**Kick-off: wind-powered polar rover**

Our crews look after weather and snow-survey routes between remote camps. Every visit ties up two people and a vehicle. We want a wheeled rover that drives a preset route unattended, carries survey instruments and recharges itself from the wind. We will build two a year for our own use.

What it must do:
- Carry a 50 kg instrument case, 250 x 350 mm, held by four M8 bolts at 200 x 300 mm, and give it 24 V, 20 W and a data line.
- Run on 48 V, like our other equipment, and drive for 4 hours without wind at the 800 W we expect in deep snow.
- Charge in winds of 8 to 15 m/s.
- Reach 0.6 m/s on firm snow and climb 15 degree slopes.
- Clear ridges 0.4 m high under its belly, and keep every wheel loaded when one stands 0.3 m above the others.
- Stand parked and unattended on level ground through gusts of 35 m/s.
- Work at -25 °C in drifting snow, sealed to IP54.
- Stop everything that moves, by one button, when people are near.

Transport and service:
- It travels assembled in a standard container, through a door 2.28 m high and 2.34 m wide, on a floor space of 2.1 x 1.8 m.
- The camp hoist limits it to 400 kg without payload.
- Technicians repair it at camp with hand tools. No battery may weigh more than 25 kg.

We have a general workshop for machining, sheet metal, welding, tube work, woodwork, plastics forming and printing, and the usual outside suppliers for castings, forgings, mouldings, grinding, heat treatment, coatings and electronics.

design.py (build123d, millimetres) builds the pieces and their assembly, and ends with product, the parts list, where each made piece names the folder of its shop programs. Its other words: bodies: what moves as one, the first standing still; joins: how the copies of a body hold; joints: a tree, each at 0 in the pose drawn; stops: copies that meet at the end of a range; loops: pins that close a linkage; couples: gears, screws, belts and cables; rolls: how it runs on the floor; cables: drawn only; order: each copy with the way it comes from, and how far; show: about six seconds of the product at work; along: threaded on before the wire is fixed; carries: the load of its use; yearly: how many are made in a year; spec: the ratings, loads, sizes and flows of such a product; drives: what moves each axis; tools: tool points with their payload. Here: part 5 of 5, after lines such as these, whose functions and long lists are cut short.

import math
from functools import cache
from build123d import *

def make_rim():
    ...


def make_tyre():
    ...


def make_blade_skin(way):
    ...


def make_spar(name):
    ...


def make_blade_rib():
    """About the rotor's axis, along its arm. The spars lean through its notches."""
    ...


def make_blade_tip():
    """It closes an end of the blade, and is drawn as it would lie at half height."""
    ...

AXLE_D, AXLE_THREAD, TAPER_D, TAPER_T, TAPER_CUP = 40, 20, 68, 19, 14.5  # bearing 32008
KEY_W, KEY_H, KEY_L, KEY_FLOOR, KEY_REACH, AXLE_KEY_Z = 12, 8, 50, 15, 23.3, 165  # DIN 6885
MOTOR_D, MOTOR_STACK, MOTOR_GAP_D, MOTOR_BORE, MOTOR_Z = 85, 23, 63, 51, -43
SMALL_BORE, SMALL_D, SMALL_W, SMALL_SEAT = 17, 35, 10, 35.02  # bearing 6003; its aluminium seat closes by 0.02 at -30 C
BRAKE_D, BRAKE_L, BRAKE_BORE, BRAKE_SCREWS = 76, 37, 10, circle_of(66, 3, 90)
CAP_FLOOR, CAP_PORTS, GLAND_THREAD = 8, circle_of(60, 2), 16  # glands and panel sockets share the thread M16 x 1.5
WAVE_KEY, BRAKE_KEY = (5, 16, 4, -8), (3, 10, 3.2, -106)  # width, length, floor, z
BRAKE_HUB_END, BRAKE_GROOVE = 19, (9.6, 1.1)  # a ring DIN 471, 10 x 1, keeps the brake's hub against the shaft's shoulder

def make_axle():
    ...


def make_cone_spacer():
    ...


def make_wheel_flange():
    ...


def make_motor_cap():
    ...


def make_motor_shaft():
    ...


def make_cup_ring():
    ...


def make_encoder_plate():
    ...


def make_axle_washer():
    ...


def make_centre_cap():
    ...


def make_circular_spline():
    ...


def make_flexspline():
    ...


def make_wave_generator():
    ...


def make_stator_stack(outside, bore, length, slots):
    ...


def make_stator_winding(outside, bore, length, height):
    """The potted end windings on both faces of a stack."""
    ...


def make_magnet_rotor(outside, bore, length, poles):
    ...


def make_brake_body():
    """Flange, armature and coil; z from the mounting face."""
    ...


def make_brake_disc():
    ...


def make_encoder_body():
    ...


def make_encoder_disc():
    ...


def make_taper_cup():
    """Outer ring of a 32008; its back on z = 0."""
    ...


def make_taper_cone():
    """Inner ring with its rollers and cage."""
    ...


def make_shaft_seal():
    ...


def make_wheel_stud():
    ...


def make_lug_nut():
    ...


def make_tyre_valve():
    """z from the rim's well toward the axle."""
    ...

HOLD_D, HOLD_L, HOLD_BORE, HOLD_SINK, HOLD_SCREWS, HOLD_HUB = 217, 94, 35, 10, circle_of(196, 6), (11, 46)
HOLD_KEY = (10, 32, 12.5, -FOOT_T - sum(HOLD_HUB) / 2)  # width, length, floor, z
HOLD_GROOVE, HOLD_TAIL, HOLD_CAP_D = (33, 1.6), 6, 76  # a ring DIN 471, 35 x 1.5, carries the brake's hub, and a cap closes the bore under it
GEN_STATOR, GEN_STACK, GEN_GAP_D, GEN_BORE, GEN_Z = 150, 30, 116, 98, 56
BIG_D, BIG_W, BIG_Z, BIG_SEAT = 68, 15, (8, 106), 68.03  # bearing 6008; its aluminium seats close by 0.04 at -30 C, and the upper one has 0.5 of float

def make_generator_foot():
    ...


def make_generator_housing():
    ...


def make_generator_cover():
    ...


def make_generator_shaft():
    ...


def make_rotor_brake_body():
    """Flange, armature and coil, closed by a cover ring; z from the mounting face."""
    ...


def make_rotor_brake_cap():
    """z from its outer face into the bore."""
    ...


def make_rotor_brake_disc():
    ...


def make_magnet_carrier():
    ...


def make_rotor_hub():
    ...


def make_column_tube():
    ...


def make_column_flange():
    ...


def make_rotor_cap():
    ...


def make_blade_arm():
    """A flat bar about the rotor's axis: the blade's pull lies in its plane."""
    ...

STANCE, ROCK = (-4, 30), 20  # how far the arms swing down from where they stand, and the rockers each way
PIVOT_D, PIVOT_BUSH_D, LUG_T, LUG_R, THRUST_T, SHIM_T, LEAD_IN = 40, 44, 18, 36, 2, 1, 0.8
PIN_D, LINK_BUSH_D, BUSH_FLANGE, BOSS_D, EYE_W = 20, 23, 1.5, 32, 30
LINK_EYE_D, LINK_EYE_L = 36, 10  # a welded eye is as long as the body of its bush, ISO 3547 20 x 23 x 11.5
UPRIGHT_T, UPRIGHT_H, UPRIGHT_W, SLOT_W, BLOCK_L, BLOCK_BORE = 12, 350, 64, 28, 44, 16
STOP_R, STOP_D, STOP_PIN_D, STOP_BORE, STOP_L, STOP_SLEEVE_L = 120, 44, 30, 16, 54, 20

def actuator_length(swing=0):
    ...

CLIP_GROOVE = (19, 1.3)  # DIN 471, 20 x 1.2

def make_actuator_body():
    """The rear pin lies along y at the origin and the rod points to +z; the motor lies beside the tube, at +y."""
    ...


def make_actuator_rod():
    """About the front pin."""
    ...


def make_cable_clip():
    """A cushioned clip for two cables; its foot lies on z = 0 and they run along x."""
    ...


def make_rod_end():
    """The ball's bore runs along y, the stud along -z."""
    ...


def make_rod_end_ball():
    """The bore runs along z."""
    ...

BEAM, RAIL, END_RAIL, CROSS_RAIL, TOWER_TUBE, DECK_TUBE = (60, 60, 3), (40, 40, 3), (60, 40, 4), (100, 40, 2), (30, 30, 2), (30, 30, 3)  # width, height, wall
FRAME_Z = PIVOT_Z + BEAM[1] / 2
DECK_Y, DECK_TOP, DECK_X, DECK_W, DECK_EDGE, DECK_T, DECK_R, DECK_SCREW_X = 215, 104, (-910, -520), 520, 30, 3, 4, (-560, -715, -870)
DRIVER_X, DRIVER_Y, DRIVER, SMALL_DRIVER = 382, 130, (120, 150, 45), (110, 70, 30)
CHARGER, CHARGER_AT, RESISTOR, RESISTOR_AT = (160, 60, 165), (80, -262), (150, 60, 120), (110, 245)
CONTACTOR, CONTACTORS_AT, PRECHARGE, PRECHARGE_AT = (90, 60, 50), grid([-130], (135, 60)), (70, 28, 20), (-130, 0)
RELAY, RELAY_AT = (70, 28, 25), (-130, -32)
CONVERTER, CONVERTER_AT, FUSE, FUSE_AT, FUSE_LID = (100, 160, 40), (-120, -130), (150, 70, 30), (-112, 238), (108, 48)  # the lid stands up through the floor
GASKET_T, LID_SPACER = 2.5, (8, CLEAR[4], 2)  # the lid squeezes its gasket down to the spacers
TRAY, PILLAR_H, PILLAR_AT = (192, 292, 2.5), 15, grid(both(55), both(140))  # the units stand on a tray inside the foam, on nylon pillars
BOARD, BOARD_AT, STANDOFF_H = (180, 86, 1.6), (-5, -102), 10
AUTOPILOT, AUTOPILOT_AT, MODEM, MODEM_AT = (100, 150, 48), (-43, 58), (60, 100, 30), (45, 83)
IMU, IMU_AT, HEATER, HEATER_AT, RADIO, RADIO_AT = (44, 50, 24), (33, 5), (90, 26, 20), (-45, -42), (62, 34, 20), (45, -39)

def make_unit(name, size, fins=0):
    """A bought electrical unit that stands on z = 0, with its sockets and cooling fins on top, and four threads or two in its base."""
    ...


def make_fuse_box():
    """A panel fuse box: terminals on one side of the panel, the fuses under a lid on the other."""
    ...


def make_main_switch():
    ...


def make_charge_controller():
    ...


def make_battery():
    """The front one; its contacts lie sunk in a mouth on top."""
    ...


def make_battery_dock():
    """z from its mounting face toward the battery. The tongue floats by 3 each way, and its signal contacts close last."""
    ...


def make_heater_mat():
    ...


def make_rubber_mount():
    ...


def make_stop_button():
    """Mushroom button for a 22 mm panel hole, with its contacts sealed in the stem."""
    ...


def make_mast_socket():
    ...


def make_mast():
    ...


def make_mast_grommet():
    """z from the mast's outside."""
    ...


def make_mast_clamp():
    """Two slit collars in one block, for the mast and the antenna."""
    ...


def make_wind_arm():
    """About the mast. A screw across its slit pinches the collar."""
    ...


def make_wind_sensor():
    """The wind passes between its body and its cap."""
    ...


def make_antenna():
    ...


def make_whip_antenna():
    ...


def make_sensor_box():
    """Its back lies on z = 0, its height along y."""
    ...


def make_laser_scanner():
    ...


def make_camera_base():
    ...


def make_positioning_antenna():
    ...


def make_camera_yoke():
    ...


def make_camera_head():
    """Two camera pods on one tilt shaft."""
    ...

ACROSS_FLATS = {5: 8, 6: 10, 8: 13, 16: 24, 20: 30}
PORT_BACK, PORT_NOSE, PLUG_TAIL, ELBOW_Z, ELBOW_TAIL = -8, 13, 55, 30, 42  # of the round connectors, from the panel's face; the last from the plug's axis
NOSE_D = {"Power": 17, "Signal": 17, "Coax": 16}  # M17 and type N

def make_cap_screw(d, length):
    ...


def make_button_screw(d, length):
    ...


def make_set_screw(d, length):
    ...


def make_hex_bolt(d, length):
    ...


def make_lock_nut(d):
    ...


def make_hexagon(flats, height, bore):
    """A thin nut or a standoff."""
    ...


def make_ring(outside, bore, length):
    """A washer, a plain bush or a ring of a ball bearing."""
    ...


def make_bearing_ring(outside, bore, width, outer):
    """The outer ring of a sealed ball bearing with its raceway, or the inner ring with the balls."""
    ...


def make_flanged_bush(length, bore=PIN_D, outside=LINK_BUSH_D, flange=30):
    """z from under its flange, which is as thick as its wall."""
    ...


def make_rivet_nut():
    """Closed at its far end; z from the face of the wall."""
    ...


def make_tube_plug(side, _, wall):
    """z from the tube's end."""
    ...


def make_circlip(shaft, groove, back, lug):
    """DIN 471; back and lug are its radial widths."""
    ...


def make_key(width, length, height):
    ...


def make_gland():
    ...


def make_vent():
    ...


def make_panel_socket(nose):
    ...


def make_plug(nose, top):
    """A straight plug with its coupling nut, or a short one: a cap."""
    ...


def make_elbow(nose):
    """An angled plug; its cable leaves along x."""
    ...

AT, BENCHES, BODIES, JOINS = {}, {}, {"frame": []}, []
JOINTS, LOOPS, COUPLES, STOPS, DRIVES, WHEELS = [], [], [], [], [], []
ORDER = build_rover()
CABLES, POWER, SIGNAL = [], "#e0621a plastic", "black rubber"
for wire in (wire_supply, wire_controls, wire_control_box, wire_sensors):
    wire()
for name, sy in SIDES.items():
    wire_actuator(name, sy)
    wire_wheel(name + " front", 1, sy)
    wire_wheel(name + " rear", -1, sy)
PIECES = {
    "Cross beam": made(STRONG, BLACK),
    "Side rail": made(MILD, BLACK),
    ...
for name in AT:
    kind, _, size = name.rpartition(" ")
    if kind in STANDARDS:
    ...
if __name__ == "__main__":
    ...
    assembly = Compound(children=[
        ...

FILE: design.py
        *[at * make_motor_cap() for at in AT["Motor cap"]],  # Motor cap
        *[at * make_axle() for at in AT["Axle"]],  # Axle
        *[at * make_motor_shaft() for at in AT["Motor shaft"]],  # Motor shaft
        *[at * make_wheel_flange() for at in AT["Wheel flange"]],  # Wheel flange
        *[at * make_axle_washer() for at in AT["Axle washer"]],  # Axle washer
        *[at * make_cup_ring() for at in AT["Cup ring"]],  # Cup ring
        *[at * make_cone_spacer() for at in AT["Cone spacer"]],  # Cone spacer
        *[at * make_encoder_plate() for at in AT["Encoder plate"]],  # Encoder plate
        *[at * make_rim() for at in AT["Rim"]],  # Rim
        *[at * make_centre_cap() for at in AT["Centre cap"]],  # Centre cap
        *[at * make_generator_foot() for at in AT["Generator foot"]],  # Generator foot
        *[at * make_generator_housing() for at in AT["Generator housing"]],  # Generator housing
        *[at * make_generator_cover() for at in AT["Generator cover"]],  # Generator cover
        *[at * make_generator_shaft() for at in AT["Generator shaft"]],  # Generator shaft
        *[at * make_magnet_carrier() for at in AT["Magnet carrier"]],  # Magnet carrier
        *[at * make_rotor_hub() for at in AT["Rotor hub"]],  # Rotor hub
        *[at * make_column_tube() for at in AT["Column tube"]],  # Column tube
        *[at * make_column_flange() for at in AT["Column flange"]],  # Column flange
        *[at * make_rotor_cap() for at in AT["Rotor cap"]],  # Rotor cap
        *[at * make_blade_arm() for at in AT["Blade arm"]],  # Blade arm
        *[at * make_spar("Nose spar") for at in AT["Nose spar"]],  # Nose spar
        *[at * make_spar("Main spar") for at in AT["Main spar"]],  # Main spar
        *[at * make_spar("Tail spar") for at in AT["Tail spar"]],  # Tail spar
        *[at * make_blade_rib() for at in AT["Blade rib"]],  # Blade rib
        *[at * make_blade_skin(1) for at in AT["Outer skin"]],  # Outer skin
        *[at * make_blade_skin(-1) for at in AT["Inner skin"]],  # Inner skin
        *[at * make_blade_tip() for at in AT["Blade tip"]],  # Blade tip
        *[at * make_mast_socket() for at in AT["Mast socket"]],  # Mast socket
        *[at * make_mast() for at in AT["Mast"]],  # Mast
        *[at * make_mast_clamp() for at in AT["Mast clamp"]],  # Mast clamp
        *[at * make_wind_arm() for at in AT["Wind arm"]],  # Wind arm
        *[at * make_tyre() for at in AT["Tyre"]],  # Tyre
        *[at * make_tyre_valve() for at in AT["Tyre valve"]],  # Tyre valve
        *[at * make_wheel_stud() for at in AT["Wheel stud"]],  # Wheel stud
        *[at * make_lug_nut() for at in AT["Lug nut"]],  # Lug nut
        *[at * make_circular_spline() for at in AT["Circular spline"]],  # Circular spline
        *[at * make_flexspline() for at in AT["Flexspline"]],  # Flexspline
        *[at * make_wave_generator() for at in AT["Wave generator"]],  # Wave generator
        *[at * make_stator_stack(MOTOR_D, MOTOR_GAP_D, MOTOR_STACK, 18) for at in AT["Motor stack"]],  # Motor stack
        *[at * make_stator_winding(MOTOR_D, MOTOR_GAP_D, MOTOR_STACK, 5.5) for at in AT["Motor winding"]],  # Motor winding
        *[at * make_magnet_rotor(MOTOR_GAP_D - 1.2, MOTOR_BORE, MOTOR_STACK, 20) for at in AT["Motor magnets"]],  # Motor magnets
        *[at * make_stator_stack(GEN_STATOR, GEN_GAP_D, GEN_STACK, 36) for at in AT["Generator stack"]],  # Generator stack
        *[at * make_stator_winding(GEN_STATOR, GEN_GAP_D, GEN_STACK, 10) for at in AT["Generator winding"]],  # Generator winding
        *[at * make_magnet_rotor(GEN_GAP_D - 1.6, GEN_BORE, GEN_STACK, 42) for at in AT["Generator magnets"]],  # Generator magnets
        *[at * make_brake_body() for at in AT["Brake body"]],  # Brake body
        *[at * make_brake_disc() for at in AT["Brake disc"]],  # Brake disc
        *[at * make_rotor_brake_body() for at in AT["Rotor brake body"]],  # Rotor brake body
        *[at * make_rotor_brake_disc() for at in AT["Rotor brake disc"]],  # Rotor brake disc
        *[at * make_rotor_brake_cap() for at in AT["Rotor brake cap"]],  # Rotor brake cap
        *[at * make_encoder_body() for at in AT["Encoder body"]],  # Encoder body
        *[at * make_encoder_disc() for at in AT["Encoder disc"]],  # Encoder disc
        *[at * make_taper_cup() for at in AT["Taper bearing cup"]],  # Taper bearing cup
        *[at * make_taper_cone() for at in AT["Taper bearing cone"]],  # Taper bearing cone
        *[at * make_bearing_ring(SMALL_D, SMALL_BORE, SMALL_W, True) for at in AT["Motor bearing outer ring"]],  # Motor bearing outer ring
        *[at * make_bearing_ring(SMALL_D, SMALL_BORE, SMALL_W, False) for at in AT["Motor bearing inner ring"]],  # Motor bearing inner ring
        *[at * make_bearing_ring(BIG_D, AXLE_D, BIG_W, True) for at in AT["Generator bearing outer ring"]],  # Generator bearing outer ring
        *[at * make_bearing_ring(BIG_D, AXLE_D, BIG_W, False) for at in AT["Generator bearing inner ring"]],  # Generator bearing inner ring
        *[at * make_shaft_seal() for at in AT["Shaft seal"]],  # Shaft seal
        *[at * make_flanged_bush(14, PIVOT_D, PIVOT_BUSH_D, 53) for at in AT["Arm bush"]],  # Arm bush
        *[at * make_ring(50, PIVOT_D + 0.1, SHIM_T) for at in AT["Pivot shim"]],  # Pivot shim
        *[at * make_ring(PIVOT_BUSH_D, PIVOT_D, UPRIGHT_T) for at in AT["Upright bush"]],  # Upright bush
        *[at * make_ring(LINK_BUSH_D, PIN_D, EYE_W) for at in AT["Eye bush"]],  # Eye bush
        *[at * make_mast_grommet() for at in AT["Mast grommet"]],  # Mast grommet
        *[at * make_flanged_bush(LINK_EYE_L) for at in AT["Link bush"]],  # Link bush
        *[at * make_flanged_bush(15) for at in AT["Lever bush"]],  # Lever bush
        *[at * make_actuator_body() for at in AT["Actuator body"]],  # Actuator body
        *[at * make_actuator_rod() for at in AT["Actuator rod"]],  # Actuator rod
        *[at * make_rod_end() for at in AT["Rod end"]],  # Rod end
        *[at * make_rod_end_ball() for at in AT["Rod end ball"]],  # Rod end ball
        *[at * make_battery() for at in AT["Battery"]],  # Battery
        *[at * make_battery_dock() for at in AT["Battery dock"]],  # Battery dock
        *[at * make_heater_mat() for at in AT["Heater mat"]],  # Heater mat
        *[at * make_unit("Contactor", CONTACTOR) for at in AT["Contactor"]],  # Contactor
        *[at * make_unit("Precharge resistor", PRECHARGE) for at in AT["Precharge resistor"]],  # Precharge resistor
        *[at * make_unit("Precharge relay", RELAY) for at in AT["Precharge relay"]],  # Precharge relay
        *[at * make_fuse_box() for at in AT["Fuse box"]],  # Fuse box
        *[at * make_main_switch() for at in AT["Main switch"]],  # Main switch
        *[at * make_unit("Converter", CONVERTER, 6) for at in AT["Converter"]],  # Converter
        *[at * make_unit("Wheel driver", DRIVER, 7) for at in AT["Wheel driver"]],  # Wheel driver
        *[at * make_unit("Actuator driver", SMALL_DRIVER, 6) for at in AT["Actuator driver"]],  # Actuator driver
        *[at * make_unit("Dump resistor", RESISTOR, 11) for at in AT["Dump resistor"]],  # Dump resistor
        *[at * make_charge_controller() for at in AT["Charge controller"]],  # Charge controller
        *[at * make_unit("Autopilot", AUTOPILOT, 6) for at in AT["Autopilot"]],  # Autopilot
        *[at * make_unit("Satellite modem", MODEM) for at in AT["Satellite modem"]],  # Satellite modem
        *[at * make_unit("Radio modem", RADIO) for at in AT["Radio modem"]],  # Radio modem
        *[at * make_unit("Inertial unit", IMU) for at in AT["Inertial unit"]],  # Inertial unit
        *[at * make_unit("Box heater", HEATER, 5) for at in AT["Box heater"]],  # Box heater
        *[at * make_stop_button() for at in AT["Stop button"]],  # Stop button
        *[at * make_hexagon(27, 5, 22) for at in AT["Stop button nut"]],  # Stop button nut
        *[at * make_antenna() for at in AT["Antenna"]],  # Antenna
        *[at * make_positioning_antenna() for at in AT["Positioning antenna"]],  # Positioning antenna
        *[at * make_whip_antenna() for at in AT["Whip antenna"]],  # Whip antenna
        *[at * make_sensor_box() for at in AT["Sensor box"]],  # Sensor box
        *[at * make_wind_sensor() for at in AT["Wind sensor"]],  # Wind sensor
        *[at * make_laser_scanner() for at in AT["Laser scanner"]],  # Laser scanner
        *[at * make_camera_base() for at in AT["Camera base"]],  # Camera base
        *[at * make_camera_yoke() for at in AT["Camera yoke"]],  # Camera yoke
        *[at * make_camera_head() for at in AT["Camera head"]],  # Camera head
        *[at * make_rubber_mount() for at in AT["Rubber mount"]],  # Rubber mount
        *[at * make_rivet_nut() for at in AT["Rivet nut"]],  # Rivet nut
        *[at * make_tube_plug(*RAIL) for at in AT["Rail plug"]],  # Rail plug
        *[at * make_tube_plug(*TOWER_TUBE) for at in AT["Tower plug"]],  # Tower plug
        *[at * make_tube_plug(*DECK_TUBE) for at in AT["Deck plug"]],  # Deck plug
        *[at * make_ring(STOP_D, STOP_PIN_D, STOP_SLEEVE_L) for at in AT["Stop sleeve"]],  # Stop sleeve
        *[at * make_ring(*LID_SPACER) for at in AT["Lid spacer"]],  # Lid spacer
        *[at * make_hexagon(5.5, STANDOFF_H, 3) for at in AT["Standoff"]],  # Standoff
        *[at * make_hexagon(8, PILLAR_H, 4) for at in AT["Tray pillar"]],  # Tray pillar
        *[at * make_cable_clip() for at in AT["Cable clip"]],  # Cable clip
        *[at * make_gland() for at in AT["Cable gland"]],  # Cable gland
        *[at * make_vent() for at in AT["Box vent"]],  # Box vent
        *[at * make_hexagon(19, 3, GLAND_THREAD) for at in AT["Gland nut"]],  # Gland nut
        *[at * make_panel_socket(NOSE_D["Power"]) for at in AT["Power socket"]],  # Power socket
        *[at * make_panel_socket(NOSE_D["Signal"]) for at in AT["Signal socket"]],  # Signal socket
        *[at * make_panel_socket(NOSE_D["Coax"]) for at in AT["Coax socket"]],  # Coax socket
        *[at * make_plug(NOSE_D["Power"], PLUG_TAIL) for at in AT["Power plug"]],  # Power plug
        *[at * make_plug(NOSE_D["Signal"], PLUG_TAIL) for at in AT["Signal plug"]],  # Signal plug
        *[at * make_plug(NOSE_D["Coax"], PLUG_TAIL) for at in AT["Coax plug"]],  # Coax plug
        *[at * make_elbow(NOSE_D["Power"]) for at in AT["Power elbow"]],  # Power elbow
        *[at * make_elbow(NOSE_D["Signal"]) for at in AT["Signal elbow"]],  # Signal elbow
        *[at * make_plug(NOSE_D["Power"], 20) for at in AT["Socket cap"]],  # Socket cap
        *[at * make_circlip(PIN_D, CLIP_GROOVE, 2.6, 4) for at in AT["Circlip"]],  # Circlip

        *[at * make_circlip(BRAKE_BORE, BRAKE_GROOVE, 1.8, 3.3) for at in AT["Brake circlip"]],  # Brake circlip
        *[at * make_circlip(HOLD_BORE, HOLD_GROOVE, 3.9, 5.6) for at in AT["Rotor brake circlip"]],  # Rotor brake circlip
        *[at * make_key(KEY_W, KEY_L, KEY_H) for at in AT["Key 12x8x50"]],  # Key 12x8x50
        *[at * make_key(*HOLD_KEY[:2], KEY_H) for at in AT["Key 10x8x32"]],  # Key 10x8x32
        *[at * make_key(*WAVE_KEY[:2], WAVE_KEY[0]) for at in AT["Key 5x5x16"]],  # Key 5x5x16
        *[at * make_key(*BRAKE_KEY[:2], BRAKE_KEY[0]) for at in AT["Key 3x3x10"]],  # Key 3x3x10
        *[at * make_ring(18, 6.4, 1.6) for at in AT["Motor shaft washer"]],  # Motor shaft washer
        *[at * make_ring(24, 8.4, 2) for at in AT["Large washer M8"]],  # Large washer M8
        *[at * make_hexagon(ACROSS_FLATS[16], 8, 16) for at in AT["Jam nut M16"]],  # Jam nut M16
        *[at * make_button_screw(3, 6) for at in AT["Button screw M3x6"]],  # Button screw M3x6
        *[at * make_button_screw(4, 10) for at in AT["Button screw M4x10"]],  # Button screw M4x10
        *[at * make_button_screw(4, 12) for at in AT["Button screw M4x12"]],  # Button screw M4x12
        *[at * make_button_screw(4, 20) for at in AT["Button screw M4x20"]],  # Button screw M4x20
        *[at * make_button_screw(6, 10) for at in AT["Button screw M6x10"]],  # Button screw M6x10
        *[at * make_button_screw(6, 16) for at in AT["Button screw M6x16"]],  # Button screw M6x16
        *[at * make_button_screw(6, 20) for at in AT["Button screw M6x20"]],  # Button screw M6x20
        *[at * make_cap_screw(4, 25) for at in AT["Cap screw M4x25"]],  # Cap screw M4x25
        *[at * make_cap_screw(4, 50) for at in AT["Cap screw M4x50"]],  # Cap screw M4x50
        *[at * make_cap_screw(5, 12) for at in AT["Cap screw M5x12"]],  # Cap screw M5x12
        *[at * make_cap_screw(5, 20) for at in AT["Cap screw M5x20"]],  # Cap screw M5x20
        *[at * make_cap_screw(5, 30) for at in AT["Cap screw M5x30"]],  # Cap screw M5x30
        *[at * make_cap_screw(5, 45) for at in AT["Cap screw M5x45"]],  # Cap screw M5x45
        *[at * make_cap_screw(6, 40) for at in AT["Cap screw M6x40"]],  # Cap screw M6x40
        *[at * make_cap_screw(8, 16) for at in AT["Cap screw M8x16"]],  # Cap screw M8x16
        *[at * make_cap_screw(8, 20) for at in AT["Cap screw M8x20"]],  # Cap screw M8x20
        *[at * make_cap_screw(8, 25) for at in AT["Cap screw M8x25"]],  # Cap screw M8x25
        *[at * make_cap_screw(8, 30) for at in AT["Cap screw M8x30"]],  # Cap screw M8x30
        *[at * make_cap_screw(8, 100) for at in AT["Cap screw M8x100"]],  # Cap screw M8x100
        *[at * make_cap_screw(10, 20) for at in AT["Cap screw M10x20"]],  # Cap screw M10x20
        *[at * make_cap_screw(10, 25) for at in AT["Cap screw M10x25"]],  # Cap screw M10x25
        *[at * make_hex_bolt(16, 80) for at in AT["Hex bolt M16x80"]],  # Hex bolt M16x80
        *[at * make_hex_bolt(16, 110) for at in AT["Hex bolt M16x110"]],  # Hex bolt M16x110
        *[at * make_lock_nut(5) for at in AT["Lock nut M5"]],  # Lock nut M5
        *[at * make_lock_nut(6) for at in AT["Lock nut M6"]],  # Lock nut M6
        *[at * make_lock_nut(8) for at in AT["Lock nut M8"]],  # Lock nut M8
        *[at * make_lock_nut(16) for at in AT["Lock nut M16"]],  # Lock nut M16
        *[at * make_lock_nut(20) for at in AT["Lock nut M20"]],  # Lock nut M20
        *[at * make_button_screw(4, 10) for at in AT["Sealing screw M4x10"]],  # Sealing screw M4x10
        *[at * make_set_screw(8, 8) for at in AT["Set screw M8x8"]],  # Set screw M8x8
    ])

CROUCH, SWAY = round(actuator_length(STANCE[0]) - actuator_length(), 1), -0.95 * STANCE[0]

product = {
    "name": "Wind-powered polar rover",
    "yearly": 2,
    "pieces": PIECES,
    "bodies": BODIES,
    "joins": JOINS,
    "joints": JOINTS,
    "loops": LOOPS,
    "couples": COUPLES,
    "stops": STOPS,
    "drives": DRIVES,
    "rolls": {"along": [1, 0, 0], "wheels": WHEELS},
    "tools": [{"on": "Deck-1", "at": [sum(DECK_X) / 2, 0, FRAME_Z + DECK_TOP], "payload_kg": 50}],
    "carries": [{"on": ["Deck-1"], "newtons": 490}],
    # 48 V: two batteries of 51.2 V and 45 Ah side by side, each with an 80 A fuse inside, through their docks and 16 mm2 leads to the fuse box's battery and return bars.
    #   Battery bar: 10 A fuse to the charge controller, which takes the generator's three phases (200 W); 20 A fuse to the shore socket, where a mains charger
    #   or another 48 V supply fills the batteries or works brakes and stance; 100 A fuse to the main switch.
    #   The charge controller lives on the generator, and holds the bar up while the batteries are too cold to take charge. What is left over goes to the heater mat's
    #   48 V winding (2.5 A, fused in the controller, 2 x 0.75 through the rear dock), and then to the dump resistor.
    #   Behind the main switch: 15 A fuse to the converter, and two contactors in series. The precharge relay closes with the first, and puts 47 ohm across the second,
    #   which closes 1 s later, when the drivers are charged (1.1 A). Each contactor has a cable of 4 x 0.75 for its coil and its mirror contact, read before each start.
    #   Behind the contactors: a 25 A fuse and 2 x 2.5 mm2 to each wheel driver (20 A), and 3 x 2.5 mm2 on to its motor (17 A, 33 A for seconds);
    #   15 A fuse to the actuator driver (2 x 7.5 A; one cable to each actuator, with its end switches and potentiometer).
    # 24 V, 15 A from the converter by 2 x 2.5 mm2, for the management board alone (13.2 A with everything on). Every branch has a fast fuse, 5 A at most, and these a switch:
    #   the mat's 24 V winding (2.5 A, fuse 3.5; 6 x 0.75 to the front dock, with both thermistors), the box heater (0.8 A, fuse 3), the coils of contactors and precharge
    #   relay (0.45 A, fuse 1), the wheels' brake line (2.5 A, fuse 3.5), the rotor's brake (3.5 A to open, then held at half voltage, 21 W; fuse 5, on a power plug),
    #   and the autopilot (3.2 A, fuse 5). That feeds both modems, inertial unit, positioning antenna, scanner, camera head, weather sensor and payload socket
    #   (1 A and data), each from a limited outlet on a cable of its own. Each stop channel, the wind sensor and the board's regulator have a fuse of 0.5 A.
    # 5 V: on the board for its controller (0.5 A); in each wheel driver for its encoder and Hall sensors.
    # One signal cable a wheel carries encoder, Hall sensors and brake. Bus (RS-485) and brake line run from driver to driver, and the bus on to the charge controller.
    # The stop button has two channels, and each holds a force-guided relay. Both relays lie in series in the one supply of all five brakes, both contactors and the
    #   precharge relay: either cuts all drives, and wheels and turbine stand. The main switch does the same, and leaves only the battery bar live.
    #   A third contact of the button breaks the camera head's 24 V (0.8 A) on its way from the autopilot. The button's cable has 6 x 0.34 mm2.
    # The board reads the wind sensor on a port of its own. It opens the rotor's brake only in 7 to 17 m/s of wind, and lets it close above 250 rpm,
    #   and when the charge controller reports a lost phase or is silent.
    #   At a fifth of the charge (922 Wh) it switches off all but itself and the wind sensor. The rover then takes 2 W, and can wait 19 days for wind (over a week at -30 C).
    # The autopilot limits stance and pitch by the highest gust of the last ten minutes, always as if the deck were full. The rover then bears 1.5 times the wind's moment
    #   while it brakes at 1 m/s2. Arms 16 degrees down or less: 20 degrees of pitch up to 25 m/s. Half way: 20 degrees up to 17 m/s, 10 up to 24.
    #   High stance: 15 degrees up to 12 m/s, 10 up to 17, level up to 23, and 200 N m a wheel. Over 25 m/s it parks low on ground level within 5 degrees,
    #   where it stands to 42 m/s; for more it is lashed down by its eyes.
    "cables": CABLES,
    "order": ORDER,
    "show": [
        {"move": {"roll": 500, "turbine": -216, "camera pan": -60}, "seconds": 1.2, "steady": True},
        {"move": {"roll": 1000, "turbine": -432, "right stance": CROUCH, "left stance": CROUCH, "right rocker": -SWAY, "camera pan": 0, "camera tilt": 25},
         "seconds": 1.2, "steady": True},
        {"move": {"roll": 1500, "turbine": -648, "right stance": 0, "left stance": 0, "right rocker": 0, "camera pan": 60}, "seconds": 1.2, "steady": True},
        {"move": {"roll": 2000, "turbine": -864, "right stance": CROUCH, "left stance": CROUCH, "right rocker": SWAY, "camera tilt": -10}, "seconds": 1.2,
         "steady": True},
        {"move": {"roll": 2500, "turbine": -1080, "right stance": 0, "left stance": 0, "right rocker": 0, "camera pan": 0, "camera tilt": 0}, "seconds": 1.2,
         "steady": True},
    ],
    "spec": {"grams": 300000, "size": [1800, 1600, None], "volts": 48, "watts": 800, "run_hours": 4, "ip": 54, "hot": {"Heater mat-1": 40, "Box heater-1": 100}},
}
